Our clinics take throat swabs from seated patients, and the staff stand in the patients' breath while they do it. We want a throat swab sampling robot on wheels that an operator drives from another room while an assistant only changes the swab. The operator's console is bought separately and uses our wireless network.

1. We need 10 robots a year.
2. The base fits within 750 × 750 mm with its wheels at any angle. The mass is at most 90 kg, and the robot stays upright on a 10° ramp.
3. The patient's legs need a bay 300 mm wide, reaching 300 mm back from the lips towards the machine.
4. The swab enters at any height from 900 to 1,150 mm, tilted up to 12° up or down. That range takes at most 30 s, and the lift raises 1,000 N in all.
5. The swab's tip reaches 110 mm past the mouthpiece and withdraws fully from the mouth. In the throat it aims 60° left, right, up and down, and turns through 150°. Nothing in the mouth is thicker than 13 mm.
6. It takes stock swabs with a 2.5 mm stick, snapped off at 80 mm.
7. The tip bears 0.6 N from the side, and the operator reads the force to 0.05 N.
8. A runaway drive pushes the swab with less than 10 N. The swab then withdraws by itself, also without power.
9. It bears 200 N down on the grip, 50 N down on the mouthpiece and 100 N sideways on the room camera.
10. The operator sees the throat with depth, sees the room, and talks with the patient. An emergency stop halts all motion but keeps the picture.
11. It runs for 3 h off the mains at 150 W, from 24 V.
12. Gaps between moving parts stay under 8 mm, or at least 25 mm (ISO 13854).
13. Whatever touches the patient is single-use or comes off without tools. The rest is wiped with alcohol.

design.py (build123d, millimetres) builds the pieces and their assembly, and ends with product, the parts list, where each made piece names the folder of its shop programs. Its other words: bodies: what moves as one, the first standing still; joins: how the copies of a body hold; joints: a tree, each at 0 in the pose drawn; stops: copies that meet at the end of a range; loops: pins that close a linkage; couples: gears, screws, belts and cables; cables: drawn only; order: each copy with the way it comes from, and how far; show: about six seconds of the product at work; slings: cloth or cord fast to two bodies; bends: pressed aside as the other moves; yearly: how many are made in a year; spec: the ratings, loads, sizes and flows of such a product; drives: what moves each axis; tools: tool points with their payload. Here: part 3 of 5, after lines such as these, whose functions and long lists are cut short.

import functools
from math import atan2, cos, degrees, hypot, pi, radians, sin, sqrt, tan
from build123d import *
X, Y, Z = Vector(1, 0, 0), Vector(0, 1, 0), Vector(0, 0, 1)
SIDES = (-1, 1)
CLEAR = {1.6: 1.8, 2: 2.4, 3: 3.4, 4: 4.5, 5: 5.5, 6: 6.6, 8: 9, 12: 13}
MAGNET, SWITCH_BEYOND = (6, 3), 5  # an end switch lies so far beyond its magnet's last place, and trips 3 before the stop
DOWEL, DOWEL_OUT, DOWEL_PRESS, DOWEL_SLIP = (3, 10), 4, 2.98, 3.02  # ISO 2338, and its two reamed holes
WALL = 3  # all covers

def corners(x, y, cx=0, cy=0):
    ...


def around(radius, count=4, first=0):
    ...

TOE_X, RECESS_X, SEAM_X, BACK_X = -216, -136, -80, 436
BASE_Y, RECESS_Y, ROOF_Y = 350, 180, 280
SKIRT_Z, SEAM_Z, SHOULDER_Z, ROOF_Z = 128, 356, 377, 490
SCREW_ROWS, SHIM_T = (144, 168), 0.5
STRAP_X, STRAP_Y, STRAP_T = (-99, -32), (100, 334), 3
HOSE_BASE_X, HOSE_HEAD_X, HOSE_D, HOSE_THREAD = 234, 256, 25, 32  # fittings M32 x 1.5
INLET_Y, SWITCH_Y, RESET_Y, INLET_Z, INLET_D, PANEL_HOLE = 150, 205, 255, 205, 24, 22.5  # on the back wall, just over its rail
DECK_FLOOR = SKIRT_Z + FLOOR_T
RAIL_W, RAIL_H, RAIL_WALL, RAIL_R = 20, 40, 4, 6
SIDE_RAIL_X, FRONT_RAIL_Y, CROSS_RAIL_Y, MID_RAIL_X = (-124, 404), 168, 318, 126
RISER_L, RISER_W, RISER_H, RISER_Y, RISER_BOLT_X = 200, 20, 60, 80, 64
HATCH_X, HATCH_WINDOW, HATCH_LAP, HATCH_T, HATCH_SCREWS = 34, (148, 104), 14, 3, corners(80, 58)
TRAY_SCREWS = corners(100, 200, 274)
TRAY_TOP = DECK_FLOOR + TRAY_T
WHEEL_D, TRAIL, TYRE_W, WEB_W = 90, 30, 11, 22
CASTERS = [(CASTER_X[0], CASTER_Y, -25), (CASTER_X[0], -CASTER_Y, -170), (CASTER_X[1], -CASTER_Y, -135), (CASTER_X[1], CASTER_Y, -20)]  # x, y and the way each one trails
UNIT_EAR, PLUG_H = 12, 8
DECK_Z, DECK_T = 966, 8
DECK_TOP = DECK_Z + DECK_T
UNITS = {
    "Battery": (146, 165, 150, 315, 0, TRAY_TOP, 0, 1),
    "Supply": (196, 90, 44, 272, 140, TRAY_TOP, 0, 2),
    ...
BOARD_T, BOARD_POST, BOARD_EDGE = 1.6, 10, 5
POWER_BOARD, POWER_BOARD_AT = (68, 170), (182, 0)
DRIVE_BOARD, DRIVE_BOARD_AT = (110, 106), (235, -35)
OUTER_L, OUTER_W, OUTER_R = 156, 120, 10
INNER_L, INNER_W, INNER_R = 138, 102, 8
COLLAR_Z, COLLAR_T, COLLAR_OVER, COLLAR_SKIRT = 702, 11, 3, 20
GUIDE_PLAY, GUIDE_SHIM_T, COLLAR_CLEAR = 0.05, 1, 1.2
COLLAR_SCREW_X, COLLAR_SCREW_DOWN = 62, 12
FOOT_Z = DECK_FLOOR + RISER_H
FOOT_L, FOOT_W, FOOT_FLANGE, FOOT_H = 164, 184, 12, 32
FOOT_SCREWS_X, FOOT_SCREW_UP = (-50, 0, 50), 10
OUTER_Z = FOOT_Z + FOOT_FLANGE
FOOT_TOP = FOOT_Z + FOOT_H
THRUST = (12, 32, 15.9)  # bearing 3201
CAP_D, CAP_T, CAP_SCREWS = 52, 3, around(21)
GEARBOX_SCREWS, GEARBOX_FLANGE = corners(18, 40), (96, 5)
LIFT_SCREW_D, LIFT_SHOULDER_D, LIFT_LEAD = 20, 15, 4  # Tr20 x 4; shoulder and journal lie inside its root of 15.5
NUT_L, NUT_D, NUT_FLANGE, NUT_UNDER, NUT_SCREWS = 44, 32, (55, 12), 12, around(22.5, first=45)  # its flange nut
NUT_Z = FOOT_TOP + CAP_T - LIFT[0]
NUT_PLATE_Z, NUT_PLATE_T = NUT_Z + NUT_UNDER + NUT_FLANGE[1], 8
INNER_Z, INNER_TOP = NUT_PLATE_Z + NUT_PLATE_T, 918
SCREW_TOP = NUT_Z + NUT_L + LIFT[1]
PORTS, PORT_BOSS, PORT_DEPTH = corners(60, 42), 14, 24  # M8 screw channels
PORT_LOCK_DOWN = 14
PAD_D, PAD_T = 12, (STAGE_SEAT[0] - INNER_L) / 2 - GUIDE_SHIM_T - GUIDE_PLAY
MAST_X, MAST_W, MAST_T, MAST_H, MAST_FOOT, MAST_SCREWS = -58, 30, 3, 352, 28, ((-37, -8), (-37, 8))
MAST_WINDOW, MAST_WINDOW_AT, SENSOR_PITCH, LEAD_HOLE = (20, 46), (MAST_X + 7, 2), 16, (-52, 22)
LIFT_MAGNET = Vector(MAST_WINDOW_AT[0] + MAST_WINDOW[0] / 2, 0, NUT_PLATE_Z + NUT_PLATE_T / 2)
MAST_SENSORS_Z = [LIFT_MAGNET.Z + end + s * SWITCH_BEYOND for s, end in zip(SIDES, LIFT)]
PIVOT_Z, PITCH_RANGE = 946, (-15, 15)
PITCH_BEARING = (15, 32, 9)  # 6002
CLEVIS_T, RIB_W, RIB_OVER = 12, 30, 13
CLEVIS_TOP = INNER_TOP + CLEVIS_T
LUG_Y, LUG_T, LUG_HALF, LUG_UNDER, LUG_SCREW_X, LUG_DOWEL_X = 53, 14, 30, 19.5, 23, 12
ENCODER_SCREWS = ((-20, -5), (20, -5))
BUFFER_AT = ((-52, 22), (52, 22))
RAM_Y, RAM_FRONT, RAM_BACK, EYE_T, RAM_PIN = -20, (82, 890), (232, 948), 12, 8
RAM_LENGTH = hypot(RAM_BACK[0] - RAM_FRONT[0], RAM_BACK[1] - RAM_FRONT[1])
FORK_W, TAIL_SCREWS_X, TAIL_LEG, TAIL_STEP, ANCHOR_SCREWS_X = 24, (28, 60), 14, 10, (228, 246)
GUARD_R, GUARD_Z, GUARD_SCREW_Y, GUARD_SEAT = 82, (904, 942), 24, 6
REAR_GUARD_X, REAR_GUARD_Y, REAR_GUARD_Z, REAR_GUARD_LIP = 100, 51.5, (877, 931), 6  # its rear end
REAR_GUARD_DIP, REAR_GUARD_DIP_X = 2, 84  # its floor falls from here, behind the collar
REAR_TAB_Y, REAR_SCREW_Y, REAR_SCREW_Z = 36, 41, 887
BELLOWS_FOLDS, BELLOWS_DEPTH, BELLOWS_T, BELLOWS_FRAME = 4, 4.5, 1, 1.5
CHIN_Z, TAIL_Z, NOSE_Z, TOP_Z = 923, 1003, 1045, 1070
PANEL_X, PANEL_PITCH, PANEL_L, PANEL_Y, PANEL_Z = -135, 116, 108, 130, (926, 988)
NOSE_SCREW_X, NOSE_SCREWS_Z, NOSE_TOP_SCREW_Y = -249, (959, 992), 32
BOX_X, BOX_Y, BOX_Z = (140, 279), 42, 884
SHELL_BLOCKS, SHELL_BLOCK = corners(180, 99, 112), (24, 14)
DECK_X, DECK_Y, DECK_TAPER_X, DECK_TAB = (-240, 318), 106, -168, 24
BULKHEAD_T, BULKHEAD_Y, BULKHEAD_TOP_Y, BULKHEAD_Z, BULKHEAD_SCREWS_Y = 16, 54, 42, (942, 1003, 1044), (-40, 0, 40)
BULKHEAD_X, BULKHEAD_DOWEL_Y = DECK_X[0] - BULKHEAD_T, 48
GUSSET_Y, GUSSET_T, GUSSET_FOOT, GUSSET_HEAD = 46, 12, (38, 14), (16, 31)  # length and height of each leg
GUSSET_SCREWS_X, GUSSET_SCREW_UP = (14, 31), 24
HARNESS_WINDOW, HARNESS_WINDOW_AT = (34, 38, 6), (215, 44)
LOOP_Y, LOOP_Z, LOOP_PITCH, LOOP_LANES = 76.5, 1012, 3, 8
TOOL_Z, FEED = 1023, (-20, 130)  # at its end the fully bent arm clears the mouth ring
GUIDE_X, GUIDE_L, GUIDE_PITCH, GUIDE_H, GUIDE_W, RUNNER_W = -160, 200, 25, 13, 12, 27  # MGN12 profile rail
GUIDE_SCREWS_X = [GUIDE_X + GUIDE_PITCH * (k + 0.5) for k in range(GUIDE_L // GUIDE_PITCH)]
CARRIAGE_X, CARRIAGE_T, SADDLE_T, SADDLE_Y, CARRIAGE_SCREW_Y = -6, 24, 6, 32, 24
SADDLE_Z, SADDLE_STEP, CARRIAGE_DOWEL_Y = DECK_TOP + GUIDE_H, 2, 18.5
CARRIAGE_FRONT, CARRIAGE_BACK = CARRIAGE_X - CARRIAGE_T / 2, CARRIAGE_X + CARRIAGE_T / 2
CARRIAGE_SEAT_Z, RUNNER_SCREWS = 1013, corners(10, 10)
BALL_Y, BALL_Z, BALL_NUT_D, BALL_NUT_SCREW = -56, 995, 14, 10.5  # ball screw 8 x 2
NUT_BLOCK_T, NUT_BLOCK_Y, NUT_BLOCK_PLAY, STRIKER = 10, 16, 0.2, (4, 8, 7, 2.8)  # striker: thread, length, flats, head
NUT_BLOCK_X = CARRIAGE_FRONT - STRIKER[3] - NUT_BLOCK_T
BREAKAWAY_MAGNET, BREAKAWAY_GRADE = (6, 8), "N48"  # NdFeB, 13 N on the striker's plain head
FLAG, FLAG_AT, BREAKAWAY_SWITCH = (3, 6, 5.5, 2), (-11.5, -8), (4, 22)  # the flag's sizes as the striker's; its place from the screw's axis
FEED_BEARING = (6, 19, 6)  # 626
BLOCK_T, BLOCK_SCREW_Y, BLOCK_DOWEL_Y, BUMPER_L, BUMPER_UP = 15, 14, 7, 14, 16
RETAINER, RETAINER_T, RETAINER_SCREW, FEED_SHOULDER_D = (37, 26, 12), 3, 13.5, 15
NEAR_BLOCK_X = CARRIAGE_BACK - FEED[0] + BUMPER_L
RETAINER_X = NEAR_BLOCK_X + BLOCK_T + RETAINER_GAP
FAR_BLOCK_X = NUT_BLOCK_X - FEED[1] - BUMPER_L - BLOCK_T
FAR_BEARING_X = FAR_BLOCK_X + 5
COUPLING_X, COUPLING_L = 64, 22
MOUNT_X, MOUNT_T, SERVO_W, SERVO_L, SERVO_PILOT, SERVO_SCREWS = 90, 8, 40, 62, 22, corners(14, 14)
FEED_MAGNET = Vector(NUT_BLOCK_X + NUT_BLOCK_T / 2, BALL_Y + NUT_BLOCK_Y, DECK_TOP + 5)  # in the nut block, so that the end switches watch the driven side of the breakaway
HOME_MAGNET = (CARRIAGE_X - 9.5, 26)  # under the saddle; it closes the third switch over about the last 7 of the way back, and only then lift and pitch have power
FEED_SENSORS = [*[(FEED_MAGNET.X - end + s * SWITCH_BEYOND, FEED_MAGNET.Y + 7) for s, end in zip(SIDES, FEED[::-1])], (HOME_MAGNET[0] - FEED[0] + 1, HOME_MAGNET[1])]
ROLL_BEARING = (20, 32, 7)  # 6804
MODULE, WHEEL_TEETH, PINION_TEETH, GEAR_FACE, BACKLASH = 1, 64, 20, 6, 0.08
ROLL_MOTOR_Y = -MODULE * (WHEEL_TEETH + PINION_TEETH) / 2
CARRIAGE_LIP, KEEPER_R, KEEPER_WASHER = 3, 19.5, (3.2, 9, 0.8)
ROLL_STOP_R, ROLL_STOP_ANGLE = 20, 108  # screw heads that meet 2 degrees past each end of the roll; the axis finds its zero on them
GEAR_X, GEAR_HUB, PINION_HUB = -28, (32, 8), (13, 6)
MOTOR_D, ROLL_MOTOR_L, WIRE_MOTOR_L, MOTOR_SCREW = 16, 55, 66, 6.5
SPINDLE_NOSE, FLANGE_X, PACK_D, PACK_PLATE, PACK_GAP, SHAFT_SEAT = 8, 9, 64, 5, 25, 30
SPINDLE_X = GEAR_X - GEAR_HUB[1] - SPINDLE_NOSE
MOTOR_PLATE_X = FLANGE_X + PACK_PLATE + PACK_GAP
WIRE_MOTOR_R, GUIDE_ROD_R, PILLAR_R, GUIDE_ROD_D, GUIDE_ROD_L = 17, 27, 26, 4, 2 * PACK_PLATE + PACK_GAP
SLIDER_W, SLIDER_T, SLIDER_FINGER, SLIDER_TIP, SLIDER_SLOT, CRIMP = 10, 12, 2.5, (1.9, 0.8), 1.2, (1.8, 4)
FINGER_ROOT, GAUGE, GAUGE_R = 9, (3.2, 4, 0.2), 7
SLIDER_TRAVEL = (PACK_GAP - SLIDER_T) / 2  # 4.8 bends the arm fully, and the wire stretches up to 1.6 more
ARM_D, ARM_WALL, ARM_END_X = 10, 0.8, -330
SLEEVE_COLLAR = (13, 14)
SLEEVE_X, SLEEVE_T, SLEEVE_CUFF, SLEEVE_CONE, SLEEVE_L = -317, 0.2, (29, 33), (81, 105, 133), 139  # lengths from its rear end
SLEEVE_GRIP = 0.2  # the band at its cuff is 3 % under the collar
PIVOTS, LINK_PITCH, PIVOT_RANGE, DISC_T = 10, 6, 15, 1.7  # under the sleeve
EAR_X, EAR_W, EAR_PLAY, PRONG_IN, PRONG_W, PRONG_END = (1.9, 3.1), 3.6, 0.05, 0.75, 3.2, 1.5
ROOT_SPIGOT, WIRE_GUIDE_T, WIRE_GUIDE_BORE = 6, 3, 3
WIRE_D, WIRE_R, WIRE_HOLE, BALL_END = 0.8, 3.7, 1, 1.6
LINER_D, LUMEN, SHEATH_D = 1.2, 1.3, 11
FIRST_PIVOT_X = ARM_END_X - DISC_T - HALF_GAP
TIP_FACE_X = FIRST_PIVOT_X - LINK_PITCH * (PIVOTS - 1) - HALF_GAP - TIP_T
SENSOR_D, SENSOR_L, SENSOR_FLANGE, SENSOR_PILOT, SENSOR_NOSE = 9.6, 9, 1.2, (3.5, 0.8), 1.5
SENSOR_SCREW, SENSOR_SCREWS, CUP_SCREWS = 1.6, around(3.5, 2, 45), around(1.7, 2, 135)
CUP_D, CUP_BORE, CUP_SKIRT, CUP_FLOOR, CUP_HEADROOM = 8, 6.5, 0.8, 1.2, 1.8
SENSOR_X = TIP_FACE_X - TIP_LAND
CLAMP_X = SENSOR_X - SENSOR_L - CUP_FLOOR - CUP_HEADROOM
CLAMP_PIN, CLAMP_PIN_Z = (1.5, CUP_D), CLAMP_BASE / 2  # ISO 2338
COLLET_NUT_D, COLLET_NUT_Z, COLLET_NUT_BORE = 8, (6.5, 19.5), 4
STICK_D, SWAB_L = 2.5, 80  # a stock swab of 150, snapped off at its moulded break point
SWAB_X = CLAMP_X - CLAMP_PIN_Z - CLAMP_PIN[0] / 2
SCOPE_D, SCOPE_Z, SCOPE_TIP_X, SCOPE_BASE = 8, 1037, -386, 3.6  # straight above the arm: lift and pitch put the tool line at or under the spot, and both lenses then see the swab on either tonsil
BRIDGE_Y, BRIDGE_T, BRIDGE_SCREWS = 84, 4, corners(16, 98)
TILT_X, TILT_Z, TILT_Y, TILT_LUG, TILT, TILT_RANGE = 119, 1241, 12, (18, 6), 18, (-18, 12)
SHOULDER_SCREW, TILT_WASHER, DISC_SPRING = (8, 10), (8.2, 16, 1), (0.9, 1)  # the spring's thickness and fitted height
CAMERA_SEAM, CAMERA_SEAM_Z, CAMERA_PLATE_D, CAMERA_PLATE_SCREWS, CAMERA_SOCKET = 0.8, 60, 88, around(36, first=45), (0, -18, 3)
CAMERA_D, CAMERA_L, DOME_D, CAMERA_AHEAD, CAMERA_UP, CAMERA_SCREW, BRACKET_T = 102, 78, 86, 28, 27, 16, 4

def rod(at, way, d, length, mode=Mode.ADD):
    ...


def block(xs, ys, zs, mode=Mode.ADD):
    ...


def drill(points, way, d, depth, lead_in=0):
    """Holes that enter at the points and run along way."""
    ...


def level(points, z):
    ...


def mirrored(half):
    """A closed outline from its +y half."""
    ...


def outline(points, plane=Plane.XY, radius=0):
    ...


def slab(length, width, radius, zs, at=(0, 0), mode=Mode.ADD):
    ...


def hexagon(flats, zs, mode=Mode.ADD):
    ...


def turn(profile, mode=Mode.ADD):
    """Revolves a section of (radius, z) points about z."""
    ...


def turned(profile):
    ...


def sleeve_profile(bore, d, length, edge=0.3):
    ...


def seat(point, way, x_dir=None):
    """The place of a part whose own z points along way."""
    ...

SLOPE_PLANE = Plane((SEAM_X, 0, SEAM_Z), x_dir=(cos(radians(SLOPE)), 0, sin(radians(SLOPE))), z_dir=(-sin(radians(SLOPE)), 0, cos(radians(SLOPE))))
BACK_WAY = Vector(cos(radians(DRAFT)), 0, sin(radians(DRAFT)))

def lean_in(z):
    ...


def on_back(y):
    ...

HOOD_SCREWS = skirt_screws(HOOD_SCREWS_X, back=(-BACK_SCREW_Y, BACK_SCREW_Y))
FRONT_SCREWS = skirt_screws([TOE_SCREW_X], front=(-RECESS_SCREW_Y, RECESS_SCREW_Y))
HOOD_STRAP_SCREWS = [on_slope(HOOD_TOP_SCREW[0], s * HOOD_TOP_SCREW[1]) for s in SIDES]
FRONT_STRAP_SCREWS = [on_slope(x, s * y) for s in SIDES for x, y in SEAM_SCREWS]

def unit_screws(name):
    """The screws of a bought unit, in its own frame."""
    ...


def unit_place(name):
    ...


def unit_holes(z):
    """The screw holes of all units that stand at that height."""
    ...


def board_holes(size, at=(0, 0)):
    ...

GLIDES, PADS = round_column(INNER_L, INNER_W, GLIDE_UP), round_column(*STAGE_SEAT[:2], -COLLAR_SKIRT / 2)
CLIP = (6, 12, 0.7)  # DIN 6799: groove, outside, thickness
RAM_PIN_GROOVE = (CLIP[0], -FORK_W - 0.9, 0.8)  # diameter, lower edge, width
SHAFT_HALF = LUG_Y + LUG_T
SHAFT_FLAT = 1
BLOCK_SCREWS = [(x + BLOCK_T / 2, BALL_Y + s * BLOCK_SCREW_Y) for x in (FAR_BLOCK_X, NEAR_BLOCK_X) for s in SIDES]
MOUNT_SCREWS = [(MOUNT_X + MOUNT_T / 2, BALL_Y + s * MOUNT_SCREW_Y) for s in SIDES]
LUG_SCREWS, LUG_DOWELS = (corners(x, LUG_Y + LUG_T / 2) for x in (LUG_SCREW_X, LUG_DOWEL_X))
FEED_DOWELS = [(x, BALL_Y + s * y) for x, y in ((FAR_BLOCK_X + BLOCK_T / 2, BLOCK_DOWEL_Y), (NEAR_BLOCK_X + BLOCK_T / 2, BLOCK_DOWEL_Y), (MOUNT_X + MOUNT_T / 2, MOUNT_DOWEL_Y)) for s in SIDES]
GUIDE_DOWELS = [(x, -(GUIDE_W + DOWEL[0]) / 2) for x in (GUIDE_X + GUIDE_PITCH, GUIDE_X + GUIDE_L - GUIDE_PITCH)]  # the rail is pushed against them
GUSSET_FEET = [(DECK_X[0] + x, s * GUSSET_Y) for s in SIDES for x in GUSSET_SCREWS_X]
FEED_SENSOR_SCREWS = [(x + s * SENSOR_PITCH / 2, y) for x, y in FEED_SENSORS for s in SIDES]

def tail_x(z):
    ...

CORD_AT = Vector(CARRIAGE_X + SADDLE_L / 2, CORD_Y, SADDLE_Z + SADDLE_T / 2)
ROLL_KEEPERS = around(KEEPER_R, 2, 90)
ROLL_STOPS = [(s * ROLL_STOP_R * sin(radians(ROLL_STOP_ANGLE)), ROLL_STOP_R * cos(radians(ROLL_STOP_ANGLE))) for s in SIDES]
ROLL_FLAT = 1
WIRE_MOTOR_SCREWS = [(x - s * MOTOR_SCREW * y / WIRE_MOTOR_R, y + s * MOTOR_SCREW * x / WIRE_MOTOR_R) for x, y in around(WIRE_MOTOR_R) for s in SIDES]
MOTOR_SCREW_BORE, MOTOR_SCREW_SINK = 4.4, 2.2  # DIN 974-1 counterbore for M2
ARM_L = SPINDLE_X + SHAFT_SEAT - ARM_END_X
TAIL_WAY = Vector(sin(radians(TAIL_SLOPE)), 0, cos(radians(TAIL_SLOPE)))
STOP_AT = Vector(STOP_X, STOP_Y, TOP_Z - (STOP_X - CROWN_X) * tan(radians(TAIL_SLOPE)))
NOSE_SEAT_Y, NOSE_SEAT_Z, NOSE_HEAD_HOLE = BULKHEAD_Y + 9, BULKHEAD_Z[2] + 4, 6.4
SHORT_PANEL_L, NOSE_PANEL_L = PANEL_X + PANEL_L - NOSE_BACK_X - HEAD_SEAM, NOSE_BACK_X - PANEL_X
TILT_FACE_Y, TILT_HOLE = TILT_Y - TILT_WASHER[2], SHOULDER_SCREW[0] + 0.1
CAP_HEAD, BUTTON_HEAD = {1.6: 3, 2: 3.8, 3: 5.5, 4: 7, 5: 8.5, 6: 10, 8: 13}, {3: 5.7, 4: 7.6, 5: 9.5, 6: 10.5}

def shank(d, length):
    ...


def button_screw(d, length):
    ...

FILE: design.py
def shoulder_screw():
    """ISO 7379; origin at the end of its shoulder."""
    d, length = SHOULDER_SCREW
    with BuildPart() as screw:
        turn([(0, length + 5.5), (6, length + 5.5), (6.5, length + 5), (6.5, length), (d / 2, length), (d / 2, 0), *shank(6, 11)])
        hexagon(4, (length + 2.2, length + 5.5), Mode.SUBTRACT)
    return screw.part


def disc_spring():
    """As fitted; it stands on its outer rim."""
    (bore, d, _), (t, height) = TILT_WASHER, DISC_SPRING
    return turned([(bore / 2, height - t), (d / 2, 0), (d / 2, t), (bore / 2, height)])


def dowel():
    return turned(sleeve_profile(0, *DOWEL))


def nut(d, flats, height):
    r, edge = flats / 2, flats * 0.06
    with BuildPart() as part:
        hexagon(flats, (0, height))
        turn([(d / 2, 0), (r - 0.01, 0), (r * 1.16, edge), (r * 1.16, height - edge), (r - 0.01, height), (d / 2, height)], Mode.INTERSECT)
    return part.part


def lock_nut(d, flats, height, overall):
    with BuildPart() as part:
        add(nut(d, flats, height))
        turn([(d / 2, height), (0.47 * flats, height), (0.4 * flats, overall), (d / 2, overall)])
    return part.part


def ring(bore, d, length):
    return turned([(bore / 2, 0), (d / 2, 0), (d / 2, length), (bore / 2, length)])


def puck(d, height):
    return turned(sleeve_profile(0, d, height))


def grommet(bore, d, length):
    return turned([(bore / 2, 1), (d / 2 + 1, 1), (d / 2 + 1, 0), (d / 2, 0), (d / 2, -length), (bore / 2, -length)])


def insert(thread, d, length):
    return turned([(thread / 2, 0), (d / 2, 0), (d / 2, -length), (thread / 2, -length)])


def edge_trim():
    length, width, radius = HARNESS_WINDOW
    with BuildPart() as trim:
        slab(length + 4, width + 4, radius + 2, (0, 1))
        slab(length, width, radius, (-DECK_T, 0))
        slab(length - 2, width - 2, radius - 1, (-DECK_T, 1), mode=Mode.SUBTRACT)
    return trim.part


def lead_clip():
    """Origin in the middle of its slot."""
    height = LOOP_LANES * LOOP_PITCH
    with BuildPart() as clip:
        Box(20, 2 * (BRIDGE_Y - BRIDGE_T - LOOP_Y), height + 5)
        Box(20, 2.6, height, mode=Mode.SUBTRACT)
    return clip.part


def ball_end():
    with BuildPart() as ball:
        Sphere(BALL_END / 2)
        drill([(0, 0, -BALL_END)], Z, WIRE_D + 0.05, 2 * BALL_END)
    return ball.part


INNER_RING = {THRUST: 18.4, PITCH_BEARING: 20.4, FEED_BEARING: 10.2, ROLL_BEARING: 23.8}


def inner_ring(bearing):
    return ring(bearing[0], INNER_RING[bearing], bearing[2])


def outer_ring(bearing):
    return turned(sleeve_profile(INNER_RING[bearing] + 0.6, *bearing[1:]))


def e_clip():
    groove, d, t = CLIP
    with BuildPart() as clip:
        rod((0, 0, 0), Z, d, t)
        drill([(0, 0, 0)], Z, groove, t)
        extrude(outline(mirrored([(0, 2.6), (2, 2.6), (d, 5)])), t, mode=Mode.SUBTRACT)
    return clip.part


def standoff(d, flats, length, stud, depth):
    with BuildPart() as part:
        hexagon(flats, (0, length))
        rod((0, 0, 0), -Z, d, stud)
        drill([(0, 0, length)], -Z, d, depth)
    return part.part


def buffer(d, height, thread, stud):
    with BuildPart() as part:
        turn([(0, height), (d / 2 - 1.5, height), (d / 2, height - 1.5), (d / 2, 0), *shank(thread, stud)])
    return part.part


def unit_plugs(name):
    """The plugs on top of a bought unit, in its own frame."""
    length, height, count = UNITS[name][0], UNITS[name][2], UNITS[name][7]
    return [(length * ((k + 0.5) / count - 0.5), 0, height + PLUG_H) for k in range(count)]


def unit(name):
    length, width, height = UNITS[name][:3]
    with BuildPart() as case:
        slab(length + 2 * UNIT_EAR, width, 3, (0, 2))
        slab(length, width, 4, (2, height))
        for x, y, z in unit_plugs(name):
            slab(10, 14, 1.5, (height, z), (x, y))
        drill(level(unit_screws(name), 0), Z, CLEAR[4], 2)
    return case.part


def proximity_switch():
    with BuildPart() as switch:
        slab(25, 10, 1.5, (0, 6))
        drill([(s * SENSOR_PITCH / 2, 0, 0) for s in SIDES], Z, CLEAR[3], 6)
    return switch.part


AXLE = Vector(TRAIL, 0, WHEEL_D / 2)
HUB_R, TYRE_IN, STEM_L = WHEEL_D / 2 - 7, WEB_W / 2 + 0.5, 28


def caster_stem():
    return turned([(0, SKIRT_Z + STEM_L), (6, SKIRT_Z + STEM_L), (6, SKIRT_Z), (16, SKIRT_Z), (16, SKIRT_Z - 8), (7, SKIRT_Z - 8), (7, 98), (0, 98)])


def caster_fork():
    with BuildPart() as fork:
        rod((0, 0, WHEEL_D + 3), Z, 34, SKIRT_Z - 8 - WHEEL_D - 3)
        rod(AXLE - Y * (WEB_W / 2), Y, WHEEL_D - 5, WEB_W)
        extrude(outline([(-11, AXLE.Z + 5), (TRAIL + 20, AXLE.Z + 30), (12, SKIRT_Z - 14), (-11, SKIRT_Z - 14)], Plane.XZ), WEB_W / 2, both=True)
        drill([(0, 0, 98)], Z, 14.1, 30)
        drill([AXLE - Y * WEB_W], Y, 10.1, 2 * WEB_W)
    return fork.part


def caster_pedal():
    with BuildPart() as pedal:
        extrude(outline([(TRAIL + 4, 80), (TRAIL + 36, 58), (TRAIL + 46, 66), (TRAIL + 34, 86), (TRAIL - 4, 103)], Plane.XZ, 3), WEB_W / 2 - 1, both=True)
        add(caster_fork(), mode=Mode.SUBTRACT)
    return pedal.part


def caster_wheels():
    out = TYRE_IN + TYRE_W
    half = [(5, TYRE_IN), (HUB_R, TYRE_IN), (HUB_R, out), (HUB_R - 6, out + 2.4), (HUB_R - 18, out + 4.2), (0, out + 5)]
    return turned([(r, -z) for r, z in reversed(half)] + half)


def caster_tyre():
    with BuildPart() as tyre:
        turn([(HUB_R, -TYRE_W / 2), (WHEEL_D / 2, -TYRE_W / 2), (WHEEL_D / 2, TYRE_W / 2), (HUB_R, TYRE_W / 2)])
        fillet(tyre.edges().filter_by(GeomType.CIRCLE).group_by(SortBy.RADIUS)[-1], 3.5)
    return tyre.part


GEARBOX_W, GEARBOX_H, LIFT_MOTOR = 64, 44, (46, 72, 20)  # motor: diameter, length, offset


def lift_motor():
    with BuildPart() as motor:
        slab(GEARBOX_W, GEARBOX_W, 5, (-GEARBOX_H, 0))
        slab(GEARBOX_W, GEARBOX_FLANGE[0], 5, (-GEARBOX_FLANGE[1], 0))
        rod((GEARBOX_W / 2 - 8, LIFT_MOTOR[2], -25), X, LIFT_MOTOR[0], LIFT_MOTOR[1] + 8)
        drill([(0, 0, 0)], -Z, 22.1, GEARBOX_H)
        drill([(0, 0, -18.9)], -Z, 40.2, 12.2)
        drill(level(GEARBOX_SCREWS, 0), -Z, CLEAR[5], GEARBOX_FLANGE[1])
    return motor.part


def lift_motor_output():
    with BuildPart() as hollow:
        rod((0, 0, 0), -Z, 22, GEARBOX_H)
        rod((0, 0, -19), -Z, 40, 12)  # the worm wheel
        drill([(0, 0, 0)], -Z, 10, GEARBOX_H)
        block((4, 6), (-4, 4), (-GEARBOX_H, 0))
    return hollow.part


LIFT_SCREW_L, LIFT_JOURNAL = SCREW_TOP - FOOT_TOP, FOOT_H - 0.5


def lift_screw():
    """Origin at its shoulder; a flat on its lower end takes the torque."""
    with BuildPart() as screw:
        turn([(0, LIFT_SCREW_L), (LIFT_SCREW_D / 2, LIFT_SCREW_L), (LIFT_SCREW_D / 2, CAP_T), (LIFT_SHOULDER_D / 2, CAP_T), (LIFT_SHOULDER_D / 2, 0), (6, 0), (6, -LIFT_JOURNAL), (5, -LIFT_JOURNAL), (5, -66), (0, -66)])
        block((4, 6), (-5, 5), (-66, -LIFT_JOURNAL), Mode.SUBTRACT)
        drill([(0, 0, LIFT_SCREW_L)], -Z, 6, 14)
    return screw.part


def lift_nut():
    with BuildPart() as part:
        rod((0, 0, 0), Z, NUT_D, NUT_L)
        rod((0, 0, NUT_UNDER), Z, *NUT_FLANGE)
        drill([(0, 0, 0)], Z, LIFT_SCREW_D + 0.1, NUT_L)
        drill(level(NUT_SCREWS, NUT_UNDER), Z, CLEAR[5], NUT_FLANGE[1])
    return part.part


RAM_MOTOR_X, RAM_MOTOR_END = 34, 104


def ram_fork(z, way):
    rod((-FORK_W / 2, 0, z), X, 18, FORK_W)
    block((-FORK_W / 2, FORK_W / 2), (-9, 9), (z, z + way * 24))
    block((-EYE_T / 2 - 0.2, EYE_T / 2 + 0.2), (-10, 10), (z - way * 10, z + way * 20), Mode.SUBTRACT)
    drill([(-FORK_W / 2, 0, z)], X, RAM_PIN + 0.04, FORK_W)


def ram_case():
    """Origin on its rear pin; the rod comes out along z."""
    with BuildPart() as case:
        ram_fork(0, 1)
        slab(RAM_MOTOR_X + 34, 34, 14, (22, 46), (RAM_MOTOR_X / 2, 0))
        rod((0, 0, 46), Z, 28, 68)
        rod((RAM_MOTOR_X, 0, 46), Z, 31, RAM_MOTOR_END - 46)
        drill([(0, 0, 44)], Z, 20.1, 70)
    return case.part


def ram_rod():
    with BuildPart() as part:
        rod((0, 0, 66), Z, 20, RAM_LENGTH - 90)
        ram_fork(RAM_LENGTH, -1)
    return part.part

def neck_bellows():
    """A pleated trough with a frame at each end, from the rear guard to the actuator box; its floor hangs one wall under theirs, clear of the actuator. Origin on the pitch axis."""
    length, halves = BOX_X[0] - REAR_GUARD_X, 2 * BELLOWS_FOLDS

    def trough(stations, above, mode):
        """Through sections at (share of the length, inset)."""
        sections = []
        for t, inset in stations:
            floor, rim = (a + (b - a) * t - PIVOT_Z for a, b in zip((REAR_GUARD_Z[0] - REAR_GUARD_DIP - WALL, REAR_GUARD_Z[1]), (BOX_Z - WALL, CHIN_Z - 1)))
            y = REAR_GUARD_Y - inset
            sections.append(outline([(-y, floor + inset), (y, floor + inset), (y, rim + above), (-y, rim + above)], Plane.YZ.offset(REAR_GUARD_X + length * t)))
        loft(sections, ruled=True, mode=mode)

    folds, frame = [(k / halves, BELLOWS_DEPTH * (k % 2)) for k in range(halves + 1)], BELLOWS_FRAME / length
    at_frame = BELLOWS_DEPTH * frame * halves
    with BuildPart() as bellows:
        trough(folds, 0, Mode.ADD)
        trough([(t, inset + BELLOWS_T) for t, inset in [(frame, at_frame), *folds[1:-1], (1 - frame, at_frame)]], 1, Mode.SUBTRACT)
        trough([(0, REAR_GUARD_LIP), (1, REAR_GUARD_LIP)], 2, Mode.SUBTRACT)
    return bellows.part


def pitch_encoder():
    with BuildPart() as case:
        rod((0, 0, 0), Z, 34, 14)
        slab(48, 8, 3.9, (0, 3), (0, -ENCODER_SCREWS[0][1]))
        drill([(0, 0, 0)], Z, 23, 5)
        drill([(x, -z, 0) for x, z in ENCODER_SCREWS], Z, CLEAR[3], 3)
    return case.part


def guide_section(play):
    y = GUIDE_W / 2 + play
    half = [(y, -play), (y, 4.5 - play), (y - 1, 5.5), (y, 6.5 + play), (y, 8 + play)]
    return outline(half + [(-y, z) for y, z in reversed(half)], Plane.YZ)


def guide_rail():
    with BuildPart() as rail:
        extrude(guide_section(0), GUIDE_L)
        holes = [(x - GUIDE_X, 0, 8) for x in GUIDE_SCREWS_X]
        drill(holes, -Z, 3.5, 8)
        drill(holes, -Z, 6, 4.5)
    return rail.part


def guide_runner():
    with BuildPart() as runner:
        slab(45, RUNNER_W, 1, (3, GUIDE_H))
        extrude(guide_section(0.03), 30, both=True, mode=Mode.SUBTRACT)
        drill(level(RUNNER_SCREWS, GUIDE_H), -Z, 3, 4.5)
    return runner.part


BALL_SHOULDER = RETAINER_X - 2 * FEED_BEARING[2] - FAR_BEARING_X


def ball_screw():
    z = BALL_SHOULDER
    return turned([(0, 0), (3, 0), (3, 6), (4, 6), (4, z), (3, z), (3, z + 20.5), (2.5, z + 20.5), (2.5, z + 30), (0, z + 30)])


def ball_nut():
    with BuildPart() as part:
        rod((0, 0, 0), -Z, BALL_NUT_D, 20)
        slab(28, 18, 8, (0, 4))
        drill([(0, 0, -20)], Z, 8.05, 24)
        drill([(s * BALL_NUT_SCREW, 0, 0) for s in SIDES], Z, CLEAR[3], 4)
    return part.part


def coupling():
    return turned([(2.5, 0), (8, 0), (8, 7), (6.5, 7), (6.5, 15), (8, 15), (8, COUPLING_L), (3, COUPLING_L), (3, 11), (2.5, 11)])


def servo():
    with BuildPart() as motor:
        slab(SERVO_W, SERVO_W, 4, (0, SERVO_L))
        rod((0, 0, 0), -Z, SERVO_PILOT, 2.5)
        drill([(0, 0, -2.5)], Z, 6.05, 40)
        drill(level(SERVO_SCREWS, 0), Z, 3, 6)
    return motor.part


def servo_shaft():
    return turned([(0, -22), (3, -22), (3, 37.5), (0, 37.5)])


def gearmotor(length):
    with BuildPart() as motor:
        r = MOTOR_D / 2
        turn([(1.52, -1.5), (3.45, -1.5), (3.45, 0), (r, 0), (r, 20), (r - 0.4, 20), (r - 0.4, 21), (r, 21), (r, length), (0, length), (0, 12), (1.52, 12)])
        drill([(0, s * MOTOR_SCREW, 0) for s in SIDES], Z, 2, 4.5)
    return motor.part


def gearmotor_shaft():
    with BuildPart() as shaft:
        rod((0, 0, 12), -Z, 3, 31)
        block((1, 2), (-2, 2), (-19, -8), Mode.SUBTRACT)
    return shaft.part


SPINDLE_REACH = PACK_PLATE + PACK_GAP - 0.5


def gearmotor_spindle():
    return turned([(0, 12), (1.5, 12), (1.5, -2), (3, -2), (3, -SPINDLE_REACH), (0, -SPINDLE_REACH)])


def wire_gauge():
    with BuildPart() as foil:
        Box(*GAUGE, align=(Align.CENTER, Align.CENTER, Align.MIN))
    return foil.part


SENSOR_THREAD = 3.5


def force_sensor():
    """Two screws hold its flange from the front, in scallops of its body; its lead leaves through the pilot."""
    with BuildPart() as sensor:
        rod((0, 0, 0), Z, SENSOR_D, SENSOR_L - SENSOR_NOSE)
        rod((0, 0, 0), Z, CUP_BORE - 0.04, SENSOR_L)
        drill([(0, 0, 0)], Z, SENSOR_PILOT[0] + 0.04, SENSOR_PILOT[1] + 0.2)
        drill(level(SENSOR_SCREWS, 0), Z, CLEAR[SENSOR_SCREW], SENSOR_FLANGE)
        drill(level(SENSOR_SCREWS, SENSOR_FLANGE), Z, CAP_HEAD[SENSOR_SCREW] + 0.3, SENSOR_L)
        drill(level(CUP_SCREWS, SENSOR_L), -Z, SENSOR_SCREW, SENSOR_THREAD)
    return sensor.part


def swab():
    with BuildPart() as part:
        rod((0, 0, SWAB_L - 13), Z, 5, 13)
        fillet(part.edges().filter_by(GeomType.CIRCLE), 1.8)
        rod((0, 0, 0), Z, STICK_D, SWAB_L - 4)
    return part.part


def sleeve():
    """New for each patient: its cuff is stretched over the collar, it lies on the arm's sheath, and its slack cone clears sensor and collet and ends in a neck on the swab's stick."""
    cuff, neck, band = SLEEVE_COLLAR[0] / 2, STICK_D / 2, SLEEVE_X - ARM_END_X - 1
    film = [(cuff, band), (cuff, SLEEVE_CUFF[0]), (SHEATH_D / 2, SLEEVE_CUFF[1]), *zip((SHEATH_D / 2, COLLET_NUT_D / 2 + 0.3, neck), SLEEVE_CONE), (neck, SLEEVE_L)]
    inner, outer = cuff - SLEEVE_GRIP, cuff + 2 * SLEEVE_T
    return turned([(outer, band), (outer, 0), (inner, 0), (inner, band), *film, *[(r + SLEEVE_T, z) for r, z in reversed(film)]])


SCOPE_L, SCOPE_HEAD = DECK_X[0] - SCOPE_TIP_X, (13, 44)


def endoscope():
    with BuildPart() as scope:
        rod((0, 0, 0), Z, SCOPE_D, SCOPE_L)
        rod((0, 0, SCOPE_L), Z, *SCOPE_HEAD)
        drill([(s * SCOPE_BASE / 2, 0, 0) for s in SIDES], Z, 3.2, 0.6)  # the two lenses
        drill([(0, s * 2.7, 0) for s in SIDES], Z, 1.5, 0.3)  # the lights
    return scope.part


PANEL_DEPTH = 36


def panel_part(d, height, thread):
    """A round panel fitting: its bezel above z = 0, its threaded barrel below."""
    return turned([(0, height), (d / 2 - 1, height), (d / 2, height - 1), (d / 2, 0), (thread / 2, 0), (thread / 2, -16), (thread / 2 - 1.5, -16), (thread / 2 - 1.5, -PANEL_DEPTH), (0, -PANEL_DEPTH)])


def mushroom():
    with BuildPart() as knob:
        turn([(0, 6), (9, 6), (9, 11), (16, 12), (16, 21), (0, 22.5)])
        fillet(knob.edges().filter_by(GeomType.CIRCLE).sort_by(Axis.Z)[-1], 5)
    return knob.part


FITTING_H = 32


def hose_fitting():
    r, bore = HOSE_THREAD / 2, HOSE_D / 2 + 0.2
    return turned([(bore, -12), (r, -12), (r, 0), (18, 0), (18, 3), (16.5, 3), (16.5, 6), (18.5, 7), (18.5, FITTING_H - 2), (16.5, FITTING_H), (bore, FITTING_H)])


def gland():
    with BuildPart() as part:
        turn([(0, -8), (6, -8), (6, 5.5), (8.4, 5.5), (8.4, 16), (6, 22), (0, 22)])
        hexagon(15, (0, 3.5))
        drill([(0, 0, -8)], Z, 6, 30)
    return part.part


def camera_body():
    r = CAMERA_D / 2
    with BuildPart() as body:
        turn([(0, 0), (r - 3, 0), (r, CAMERA_L), (0, CAMERA_L)])
        rims = body.edges().filter_by(GeomType.CIRCLE).sort_by(Axis.Z)
        fillet(rims[-1], 7)
        fillet(body.edges().filter_by(GeomType.CIRCLE).sort_by(Axis.Z)[0], 2)
        drill([(s * CAMERA_SCREW, 0, 0) for s in SIDES], Z, 4, 8)
        plate, wall = CAMERA_PLATE_D / 2, r - 3 * (1 - CAMERA_SEAM_Z / CAMERA_L) - CAMERA_SEAM
        turn([(plate, 0), (plate + CAMERA_SEAM, 0), (plate + CAMERA_SEAM, CAMERA_SEAM), (plate, CAMERA_SEAM)], Mode.SUBTRACT)  # the seam round its back plate
        turn([(wall, CAMERA_SEAM_Z), (r, CAMERA_SEAM_Z), (r, CAMERA_SEAM_Z + CAMERA_SEAM), (wall, CAMERA_SEAM_Z + CAMERA_SEAM)], Mode.SUBTRACT)  # and behind its bezel
        drill(level(CAMERA_PLATE_SCREWS, 0), Z, 7, 2.5)
        with Locations(*[Plane((x, y, 2.5), z_dir=-Z) for x, y in CAMERA_PLATE_SCREWS]):
            add(button_screw(3, 1))
        drill([CAMERA_SOCKET], -Z, 11, CAMERA_SOCKET[2])
    return body.part


def camera_dome():
    r = DOME_D / 2
    with BuildPart() as dome:
        with BuildSketch(Plane.XZ):
            with BuildLine():
                Polyline((0, 6 + r), (0, 0), (r, 0), (r, 6))
                RadiusArc((r, 6), (0, 6 + r), -r)
            make_face()
        revolve(axis=Axis.Z)
        look = Vector(-0.6, 0, 0.8)
        drill([Z * 6 + look * (r - 4)], look, 26, 6)  # the lens window
    return dome.part


# ---- Where each copy stands

def up(points, z):
    return [Pos(x, y, z) for x, y in points]


def down(points, z):
    return [seat((x, y, z), -Z) for x, y in points]


def aft(x, y=0, z=TOOL_Z, turned_by=0):
    """Along the head, its own z to the rear."""
    return seat((x, y, z), X, Y) * Rot(0, 0, turned_by)


def fore(x, y=0, z=TOOL_Z, x_dir=Y):
    return seat((x, y, z), -X, x_dir)


def both_sides(points):
    """On both flanks, facing outward; the points are those of the +y side."""
    return [seat((x, s * y, z), Y * s) for s in SIDES for x, y, z in points]


def pivot_x(k):
    return FIRST_PIVOT_X - k * LINK_PITCH


def pivot_axis(k):
    """The sideways pivots come first, so that the upward bend clears the mouth ring."""
    return Y if k % 2 else Z


CASTER_AT = [Pos(x, y, 0) * Rot(0, 0, angle) for x, y, angle in CASTERS]
WHEEL_AT = [at * seat(AXLE, Y) for at in CASTER_AT]
RAIL_INSET = WALL + lean_in(DECK_FLOOR + RAIL_H)
RAIL_FACE = BASE_Y - RAIL_INSET
HEAD = Pos(0, 0, CHIN_Z)
BOTH = [Rot(0, 0, 0), Rot(0, 0, 180)]
RAM = seat((RAM_BACK[0], RAM_Y, RAM_BACK[1]), (RAM_FRONT[0] - RAM_BACK[0], 0, RAM_FRONT[1] - RAM_BACK[1]), Y)
RAM_PINS = [seat((x, RAM_Y - FORK_W / 2, z), -Y, -Z) for x, z in (RAM_BACK, RAM_FRONT)]
PITCH_SHAFT = seat((0, 0, PIVOT_Z), Y, -X)
PINION_PHASE = 180 + 180 / PINION_TEETH
ROLL_MOTOR_X = CARRIAGE_FRONT + CARRIAGE_LIP
WIRE_MOTORS = [aft(MOTOR_PLATE_X + PACK_PLATE, turned_by=90 * k) * Pos(WIRE_MOTOR_R, 0, 0) for k in range(4)]
SLIDER_X = FLANGE_X + PACK_PLATE + SLIDER_TRAVEL
BALL_END_X = TIP_FACE_X - sqrt(BALL_END ** 2 - WIRE_HOLE ** 2) / 2
LINKS = [fore(pivot_x(k), x_dir=pivot_axis(k + 1)) for k in range(PIVOTS)]
SENSOR, CUP, CLAMP = (fore(x, x_dir=pivot_axis(PIVOTS)) for x in (SENSOR_X, SENSOR_X - SENSOR_L, CLAMP_X))
SLIDERS = [aft(SLIDER_X, turned_by=90 * k) for k in range(4)]
FLAG_Y, FLAG_Z = BALL_Y + FLAG_AT[0], BALL_Z + FLAG_AT[1]
MAST_SWITCHES = [aft(MAST_X + MAST_T, 0, z) for z in MAST_SENSORS_Z]
SWITCH_SCREWS = [Pos(s * SENSOR_PITCH / 2, 0, 6) for s in SIDES]
STOP = seat(STOP_AT, TAIL_WAY, Y)
INLET, MAIN_SWITCH, RESET = (seat(on_back(y), BACK_WAY, Y) for y in (INLET_Y, SWITCH_Y, RESET_Y))
BASE_FITTING, HEAD_FITTING = Pos(HOSE_BASE_X, 0, ROOF_Z), seat((HOSE_HEAD_X, 0, BOX_Z), -Z, Y)
BEHIND_WALL = Pos(0, 0, -WALL) * Rot(180, 0, 0)
BRACKET = Pos(TILT_X, TILT_Y, TILT_Z) * Rot(0, TILT, 0)
TILT_AXIS = seat((TILT_X, TILT_FACE_Y, TILT_Z), Y)
TILT_SPRINGS_Z = BRACKET_T + 3 * TILT_WASHER[2]
CAMERA = BRACKET * seat((-CAMERA_AHEAD, -TILT_Y, CAMERA_UP), -X, Z)
BASE_UNITS = [name for name, row in UNITS.items() if row[5] != DECK_TOP]
HEAD_UNITS = [name for name in UNITS if name not in BASE_UNITS]
BLOCK_PLACES = [Pos(x, y, DECK_TOP) * BOTH[y < 0] for x, y in SHELL_BLOCKS]
ROLL_BEARINGS = [aft(ROLL_MOTOR_X), aft(CARRIAGE_BACK - ROLL_BEARING[2])]
FEED_BEARINGS = [aft(x, BALL_Y, BALL_Z) for x in (FAR_BEARING_X, RETAINER_X - 2 * FEED_BEARING[2], RETAINER_X - FEED_BEARING[2])]
PITCH_BEARINGS = both_sides([(0, SHAFT_HALF - PITCH_BEARING[2], PIVOT_Z)])

AT = {
    # frame and casters
    "Floor plate": [Pos(0, 0, SKIRT_Z)],
    "Side rail": [Pos(0, -RAIL_FACE, DECK_FLOOR), Pos(0, RAIL_FACE, DECK_FLOOR + RAIL_H) * Rot(180, 0, 0)],
    "Front rail": [Pos(RECESS_X + RAIL_INSET, 0, DECK_FLOOR) * Rot(0, 0, -90)],
    "Cross rail": [Pos(x, 0, DECK_FLOOR) * Rot(0, 0, 90) for x in (BACK_X - RAIL_INSET, MID_RAIL_X + RAIL_W / 2)],
    "Riser": [Pos(0, s * RISER_Y, DECK_FLOOR) for s in SIDES],
    "Caster stem": CASTER_AT,
    "Caster fork": CASTER_AT,
    "Caster pedal": CASTER_AT,
    "Caster wheels": WHEEL_AT,
    "Caster tyre": [at * Pos(0, 0, s * (TYRE_IN + TYRE_W / 2)) for at in WHEEL_AT for s in SIDES],
    "Caster washer": [Pos(x, y, DECK_FLOOR) for x, y, _ in CASTERS],
    "Caster nut": [Pos(x, y, DECK_FLOOR + 2.5) for x, y, _ in CASTERS],
    "Hatch": [Pos(HATCH_X, 0, SKIRT_Z - HATCH_T)],
    "Hatch screw": down([(HATCH_X + x, y) for x, y in HATCH_SCREWS], SKIRT_Z - HATCH_T),
    # electrics in the base
    "Tray": [Pos(0, 0, DECK_FLOOR)],
    "Tray screw": up(TRAY_SCREWS, TRAY_TOP),
    **{name: [unit_place(name)] for name in UNITS},
    "Base unit screw": up(unit_holes(TRAY_TOP), TRAY_TOP + 2) + up(unit_holes(DECK_FLOOR), DECK_FLOOR + 2),
    "Power board": [Pos(*POWER_BOARD_AT, TRAY_TOP + BOARD_POST)],
    "Power board post": up(board_holes(POWER_BOARD, POWER_BOARD_AT), TRAY_TOP),
    "Power board screw": up(board_holes(POWER_BOARD, POWER_BOARD_AT), TRAY_TOP + BOARD_POST + BOARD_T),
    # base covers
    "Hood": [Pos(0, 0, 0)],
    "Front cover": [Pos(0, 0, 0)],
    "Seam strap": [SLOPE_PLANE.location * Pos(0, 0, -WALL) * Rot(180, 0, 0), SLOPE_PLANE.location * Pos(0, 0, -WALL - STRAP_T)],
    "Cover shim": [seat(at - way * (RAIL_INSET - lean_in(at.Z - 2)), way) for at, way in HOOD_SCREWS + FRONT_SCREWS if at.Z == SCREW_ROWS[0]],
    "Hood screw": [seat(*s) for s in HOOD_SCREWS],
    "Front cover screw": [seat(*s) for s in FRONT_SCREWS],
    "Hood strap screw": [seat(p, SLOPE_PLANE.z_dir) for p in HOOD_STRAP_SCREWS],
    "Seam screw": [seat(p, SLOPE_PLANE.z_dir) for p in FRONT_STRAP_SCREWS],
    "Mains inlet": [INLET],
    "Inlet nut": [INLET * BEHIND_WALL],
    "Main switch": [MAIN_SWITCH],
    "Main switch nut": [MAIN_SWITCH * BEHIND_WALL],
    "Reset button": [RESET],
    "Reset button nut": [RESET * BEHIND_WALL],
    "Hose fitting": [BASE_FITTING, HEAD_FITTING],
    "Hose locknut": [BASE_FITTING * BEHIND_WALL, HEAD_FITTING * BEHIND_WALL],
    # column
    "Foot": [Pos(0, 0, FOOT_Z)],
    "Foot bolt": up(corners(RISER_BOLT_X, RISER_Y), OUTER_Z),
    "Thrust outer ring": [Pos(0, 0, FOOT_TOP - THRUST[2])],
    "Thrust inner ring": [Pos(0, 0, FOOT_TOP - THRUST[2])],
    "Bearing cap": [Pos(0, 0, FOOT_TOP)],
    "Bearing cap screw": up(CAP_SCREWS, FOOT_TOP + CAP_T),
    "Lift screw": [Pos(0, 0, FOOT_TOP)],
    "Lift locknut": down([(0, 0)], FOOT_TOP - THRUST[2]),
    "Lift motor": [Pos(0, 0, FOOT_Z)],
    "Lift motor output": [Pos(0, 0, FOOT_Z)],
    "Lift motor screw": down(GEARBOX_SCREWS, FOOT_Z - GEARBOX_FLANGE[1]),
    "Stop washer": [Pos(0, 0, SCREW_TOP)],
    "Stop washer screw": [Pos(0, 0, SCREW_TOP + 3)],
    "Switch mast": [Pos(0, 0, FOOT_TOP)],
    "Mast screw": up(MAST_SCREWS, FOOT_TOP + MAST_T),
    "Lift switch": MAST_SWITCHES,
    "Lift switch screw": [at * screw for at in MAST_SWITCHES for screw in SWITCH_SCREWS],
    "Outer stage": [Pos(0, 0, OUTER_Z)],
    "Outer stage screw": both_sides([(x, OUTER_W / 2, OUTER_Z + FOOT_SCREW_UP) for x in FOOT_SCREWS_X]),
    "Collar": [Pos(0, 0, COLLAR_Z)],
    "Collar pad": [seat(at + Z * COLLAR_Z - way * (GUIDE_SHIM_T + PAD_T), way) for at, way in PADS],
    "Pad shim": [seat(at + Z * COLLAR_Z - way * GUIDE_SHIM_T, way) for at, way in PADS],
    "Collar screw": both_sides([(s * COLLAR_SCREW_X, OUTER_W / 2, COLLAR_Z - COLLAR_SCREW_DOWN) for s in SIDES]),
    "Lift nut": [Pos(0, 0, NUT_Z)],
    "Lift nut screw": down(NUT_SCREWS, NUT_Z + NUT_UNDER),
    "Nut plate": [Pos(0, 0, NUT_PLATE_Z)],
    "Lift magnet": [seat(LIFT_MAGNET, -X)],
    "Nut plate screw": down(PORTS, NUT_PLATE_Z),
    "Inner stage": [Pos(0, 0, INNER_Z)],
    "Glide shim": [seat(at + Z * INNER_Z, way) for at, way in GLIDES],
    "Glide": [seat(at + Z * INNER_Z + way * GUIDE_SHIM_T, way) for at, way in GLIDES],
    # pitch unit
    "Clevis": [Pos(0, 0, INNER_TOP)],
    "Clevis screw": up(PORTS, CLEVIS_TOP),
    "Lock screw": both_sides([(x, INNER_W / 2, INNER_TOP - PORT_LOCK_DOWN) for x, y in PORTS if y > 0]),
    "Pitch buffer": up(BUFFER_AT, CLEVIS_TOP),
    "Neck guard": [Pos(0, 0, PIVOT_Z)],
    "Guard screw": [fore(-INNER_L / 2 - GUARD_SEAT, s * GUARD_SCREW_Y, INNER_TOP + CLEVIS_T / 2) for s in SIDES],
    "Rear guard": [Pos(0, 0, PIVOT_Z)],
    "Rear guard screw": [aft(INNER_L / 2 + WALL, s * REAR_SCREW_Y, REAR_SCREW_Z) for s in SIDES],
    "Neck bellows": [Pos(0, 0, PIVOT_Z)],
    "Tail": [Pos(0, RAM_Y, CLEVIS_TOP)],
    "Tail screw": up([(x, RAM_Y) for x in TAIL_SCREWS_X], CLEVIS_TOP + TAIL_LEG),
    "Pitch shaft": [PITCH_SHAFT],
    "Pitch set screw": [fore(SHAFT_FLAT - PITCH_BEARING[0] / 2 - 8, 0, PIVOT_Z)],
    "End washer": [seat((0, -SHAFT_HALF, PIVOT_Z), -Y)],
    "End washer screw": [seat((0, -SHAFT_HALF - 3, PIVOT_Z), -Y)],
    "Encoder magnet": [PITCH_SHAFT * Pos(0, 0, SHAFT_HALF + 4 - MAGNET[1])],
    "Pitch spacer": both_sides([(0, INNER_W / 2, PIVOT_Z)]),
    "Pitch inner ring": PITCH_BEARINGS,
    "Pitch outer ring": PITCH_BEARINGS,
    "Pitch lug": [side * Pos(0, LUG_Y, PIVOT_Z) for side in BOTH[::-1]],
    "Lug screw": up(LUG_SCREWS, DECK_TOP),
    "Pitch encoder": [seat((0, SHAFT_HALF, PIVOT_Z), Y, X)],
    "Encoder screw": [seat((x, SHAFT_HALF + 3, PIVOT_Z + z), Y) for x, z in ENCODER_SCREWS],
    "Anchor": [Pos(RAM_BACK[0], RAM_Y, RAM_BACK[1])],
    "Anchor screw": up([(x, RAM_Y) for x in ANCHOR_SCREWS_X], DECK_TOP),
    "Pitch actuator": [RAM],
    "Pitch actuator rod": [RAM],
    "Actuator pin": RAM_PINS,
    "Actuator clip": [at * Pos(0, 0, RAM_PIN_GROOVE[1] + 0.05) * Rot(0, 0, 180) for at in RAM_PINS],
    # deck and feed slide
    "Deck": [Pos(0, 0, DECK_Z)],
    "Deck dowel": [*up(GUIDE_DOWELS, DECK_TOP + 2.5 - DOWEL[1]), *up(FEED_DOWELS, DECK_TOP + DOWEL_OUT - DOWEL[1]), *down(LUG_DOWELS, DECK_Z - DOWEL_OUT + DOWEL[1]),
                   *[fore(DECK_X[0] - DOWEL_OUT + DOWEL[1], s * BULKHEAD_DOWEL_Y, DECK_Z + DECK_T / 2) for s in SIDES]],
    "Window trim": [Pos(*HARNESS_WINDOW_AT, DECK_TOP)],
    "Guide rail": [Pos(GUIDE_X, 0, DECK_TOP)],
    "Guide screw": up([(x, 0) for x in GUIDE_SCREWS_X], DECK_TOP + 3.5),
    "Guide runner": [Pos(CARRIAGE_X, 0, DECK_TOP)],
    "Saddle": [Pos(CARRIAGE_X, 0, SADDLE_Z)],
    "Saddle dowel": up([(CARRIAGE_X, s * CARRIAGE_DOWEL_Y) for s in SIDES], SADDLE_Z + SADDLE_T + DOWEL_OUT - DOWEL[1]),
    "Cord end": [aft(*CORD_AT)],
    "Home magnet": [seat((*HOME_MAGNET, SADDLE_Z), -Z)],
    "Saddle screw": up([(CARRIAGE_X + x, y) for x, y in RUNNER_SCREWS], SADDLE_Z + SADDLE_T - 3.2),
    "Carriage": [Pos(CARRIAGE_FRONT, 0, TOOL_Z)],
    "Carriage screw": up([(CARRIAGE_X, s * CARRIAGE_SCREW_Y) for s in SIDES], CARRIAGE_SEAT_Z),
    "Ball screw": [aft(FAR_BEARING_X, BALL_Y, BALL_Z)],
    "Ball nut": [fore(NUT_BLOCK_X, BALL_Y, BALL_Z)],
    "Ball nut screw": [fore(NUT_BLOCK_X - 4, BALL_Y + s * BALL_NUT_SCREW, BALL_Z) for s in SIDES],
    "Nut block": [Pos(NUT_BLOCK_X, BALL_Y, BALL_Z)],
    "Breakaway striker": [aft(NUT_BLOCK_X + NUT_BLOCK_T, BALL_Y, BALL_Z + BUMPER_UP)],
    "Breakaway magnet": [fore(CARRIAGE_FRONT + BREAKAWAY_MAGNET[1], BALL_Y, BALL_Z + BUMPER_UP)],
    "Breakaway flag": [aft(NUT_BLOCK_X + NUT_BLOCK_T, FLAG_Y, FLAG_Z)],
    "Breakaway switch": [aft(CARRIAGE_FRONT, FLAG_Y, FLAG_Z)],
    "Feed magnet": [seat(FEED_MAGNET - Y * MAGNET[1], Y)],
    "Screw block": [Pos(x, BALL_Y, BALL_Z) for x in (FAR_BLOCK_X, NEAR_BLOCK_X)],
    "Block screw": down(BLOCK_SCREWS + MOUNT_SCREWS, DECK_Z),
    "Feed buffer": [aft(FAR_BLOCK_X + BLOCK_T, BALL_Y, BALL_Z + BUMPER_UP), fore(NEAR_BLOCK_X, BALL_Y, BALL_Z + BUMPER_UP)],
    "Feed outer ring": FEED_BEARINGS,
    "Feed inner ring": FEED_BEARINGS,
    "Bearing retainer": [aft(RETAINER_X, BALL_Y, BALL_Z)],
    "Feed keeper screw": [aft(RETAINER_X + RETAINER_T, BALL_Y + s * RETAINER_SCREW, BALL_Z) for s in SIDES],
    "Feed locknut": [aft(RETAINER_X, BALL_Y, BALL_Z)],
    "Coupling": [aft(COUPLING_X, BALL_Y, BALL_Z)],
    "Motor mount": [Pos(MOUNT_X, BALL_Y, BALL_Z)],
    "Feed servo": [aft(MOUNT_X + MOUNT_T, BALL_Y, BALL_Z)],
    "Feed servo shaft": [aft(MOUNT_X + MOUNT_T, BALL_Y, BALL_Z)],
    "Servo screw": [fore(MOUNT_X, BALL_Y + y, BALL_Z + z) for y, z in SERVO_SCREWS],
    "Feed switch": up(FEED_SENSORS, DECK_TOP),
    "Feed switch screw": up(FEED_SENSOR_SCREWS, DECK_TOP + 6),
    "Head unit screw": up(unit_holes(DECK_TOP), DECK_TOP + 2),
    "Drive board": [Pos(*DRIVE_BOARD_AT, DECK_TOP + BOARD_POST)],
    "Drive board post": up(board_holes(DRIVE_BOARD, DRIVE_BOARD_AT), DECK_TOP),
    "Drive board screw": up(board_holes(DRIVE_BOARD, DRIVE_BOARD_AT), DECK_TOP + BOARD_POST + BOARD_T),
    "Bulkhead": [Pos(BULKHEAD_X, 0, TOOL_Z)],
    "Bulkhead screw": [*[fore(BULKHEAD_X, y, DECK_Z + DECK_T / 2) for y in BULKHEAD_SCREWS_Y], *[fore(BULKHEAD_X, s * GUSSET_Y, DECK_TOP + GUSSET_SCREW_UP) for s in SIDES]],
    "Gusset": up([(DECK_X[0], s * GUSSET_Y) for s in SIDES], DECK_TOP),
    "Gusset screw": down(GUSSET_FEET, DECK_Z),
    "Guide bush": [aft(BULKHEAD_X)],
    "Endoscope": [aft(SCOPE_TIP_X, 0, SCOPE_Z)],

    "Endoscope set screw": [Pos(BULKHEAD_X + BULKHEAD_T / 2, 0, SCOPE_Z + SCOPE_D / 2 + 3)],
    # roll and wire drive
    "Roll outer ring": ROLL_BEARINGS,
    "Roll inner ring": ROLL_BEARINGS,
    "Bearing spacer": [aft(ROLL_MOTOR_X + ROLL_BEARING[2])],
    "Roll keeper washer": [aft(CARRIAGE_BACK, y, TOOL_Z + z) for y, z in ROLL_KEEPERS],
    "Roll keeper screw": [aft(CARRIAGE_BACK + KEEPER_WASHER[2], y, TOOL_Z + z) for y, z in ROLL_KEEPERS],
    "Roll stop": [fore(CARRIAGE_FRONT, y, TOOL_Z + z) for y, z in ROLL_STOPS],
    "Roll dog": [aft(GEAR_X + GEAR_FACE, 0, TOOL_Z + ROLL_STOP_R)],
    "Roll motor": [aft(ROLL_MOTOR_X, ROLL_MOTOR_Y)],
    "Roll motor shaft": [aft(ROLL_MOTOR_X, ROLL_MOTOR_Y, turned_by=PINION_PHASE)],
    "Roll motor screw": [fore(CARRIAGE_FRONT, ROLL_MOTOR_Y, TOOL_Z + s * MOTOR_SCREW) for s in SIDES],
    "Roll pinion": [aft(GEAR_X, ROLL_MOTOR_Y, turned_by=PINION_PHASE)],
    "Pinion set screw": [aft(GEAR_X, ROLL_MOTOR_Y, turned_by=PINION_PHASE) * seat((1 + 5, 0, -PINION_HUB[1] / 2), X)],
    "Roll gear": [aft(GEAR_X)],
    "Gear set screw": [aft(GEAR_X) * seat((ROLL_BEARING[0] / 2 - ROLL_FLAT + 6, 0, -GEAR_HUB[1] / 2), X)],
    "Spindle": [aft(SPINDLE_X)],
    "Slider rod": [aft(FLANGE_X) * at for at in up(around(GUIDE_ROD_R), 0)],
    "Pack pillar": [aft(FLANGE_X) * at for at in up(around(PILLAR_R, first=45), PACK_PLATE)],
    "Motor plate": [aft(MOTOR_PLATE_X)],
    "Plate grommet": [aft(MOTOR_PLATE_X + PACK_PLATE)],
    "Motor plate screw": [aft(MOTOR_PLATE_X) * at for at in up(around(PILLAR_R, first=45), PACK_PLATE)],
    "Wire motor": WIRE_MOTORS,
    "Wire motor spindle": WIRE_MOTORS,
    "Wire motor screw": [aft(MOTOR_PLATE_X) * at for at in down(WIRE_MOTOR_SCREWS, MOTOR_SCREW_SINK)],
    "Wire slider": SLIDERS,
    "Wire gauge": [at * Pos(GAUGE_R, 0, SLIDER_FINGER) for at in SLIDERS],
    "Wire crimp": [aft(SLIDER_X + SLIDER_FINGER, y, TOOL_Z + z) for y, z in around(WIRE_R)],
    # snake arm
    "Arm shaft": [aft(ARM_END_X)],
    "Arm set screw": [Pos(SPINDLE_X + SPINDLE_NOSE / 2, 0, TOOL_Z + ARM_D / 2 + 5)],
    "Wire guide": [aft(ARM_END_X + ARM_L - WIRE_GUIDE_T)],
    "Sleeve collar": [aft(ARM_END_X)],
    "Sleeve": [fore(SLEEVE_X)],
    "Root link": [fore(ARM_END_X, x_dir=pivot_axis(0))],
    "Link": LINKS[:-1],
    "Tip link": LINKS[-1:],
    "Pivot pin": [seat(Vector(pivot_x(k), 0, TOOL_Z) + pivot_axis(k) * (s * EAR_X[1]), pivot_axis(k) * s) for k in range(PIVOTS) for s in SIDES],
    "Wire ball": [fore(BALL_END_X, y, TOOL_Z + z) for y, z in around(WIRE_R)],
    "Arm sheath": [fore(ARM_END_X)],
    "Force sensor": [SENSOR],
    "Sensor screw": [SENSOR * at for at in up(SENSOR_SCREWS, SENSOR_FLANGE)],
    "Sensor cup": [CUP],
    "Cup screw": [CUP * at for at in up(CUP_SCREWS, CUP_FLOOR)],
    "Swab clamp": [CLAMP],
    "Clamp pin": [CLAMP * seat((-CUP_D / 2, 0, CLAMP_PIN_Z), X)],
    "Collet nut": [fore(CLAMP_X - COLLET_NUT_Z[0])],
    "Swab": [fore(SWAB_X)],
    # head covers
    "Head shell": [HEAD],
    "Side panel": [Pos(PANEL_X + k * PANEL_PITCH + PANEL_L / 2, 0, CHIN_Z) * side for side in BOTH for k in (1, 2, 3)],
    "Short panel": [Pos(PANEL_X + PANEL_L - SHORT_PANEL_L / 2, 0, CHIN_Z) * side for side in BOTH],
    "Shell block": BLOCK_PLACES,
    "Shell insert": down(SHELL_BLOCKS, DECK_TOP),
    "Shell screw": down(SHELL_BLOCKS, DECK_Z),
    "Shell tail screw": [aft(tail_x(DECK_Z + 2), 0, DECK_Z + DECK_T / 2)],
    "Stop button": [STOP],
    "Stop button knob": [STOP],
    "Stop button nut": [STOP * BEHIND_WALL],
    "Nose cover": [HEAD],
    "Nose frame": [HEAD],
    "Nose panel": [Pos(PANEL_X + NOSE_PANEL_L / 2, 0, CHIN_Z) * side for side in BOTH],
    "Chin plate": [HEAD],
    "Nose screw": both_sides([(NOSE_SCREW_X, NOSE_SEAT_Y, z) for z in NOSE_SCREWS_Z]),
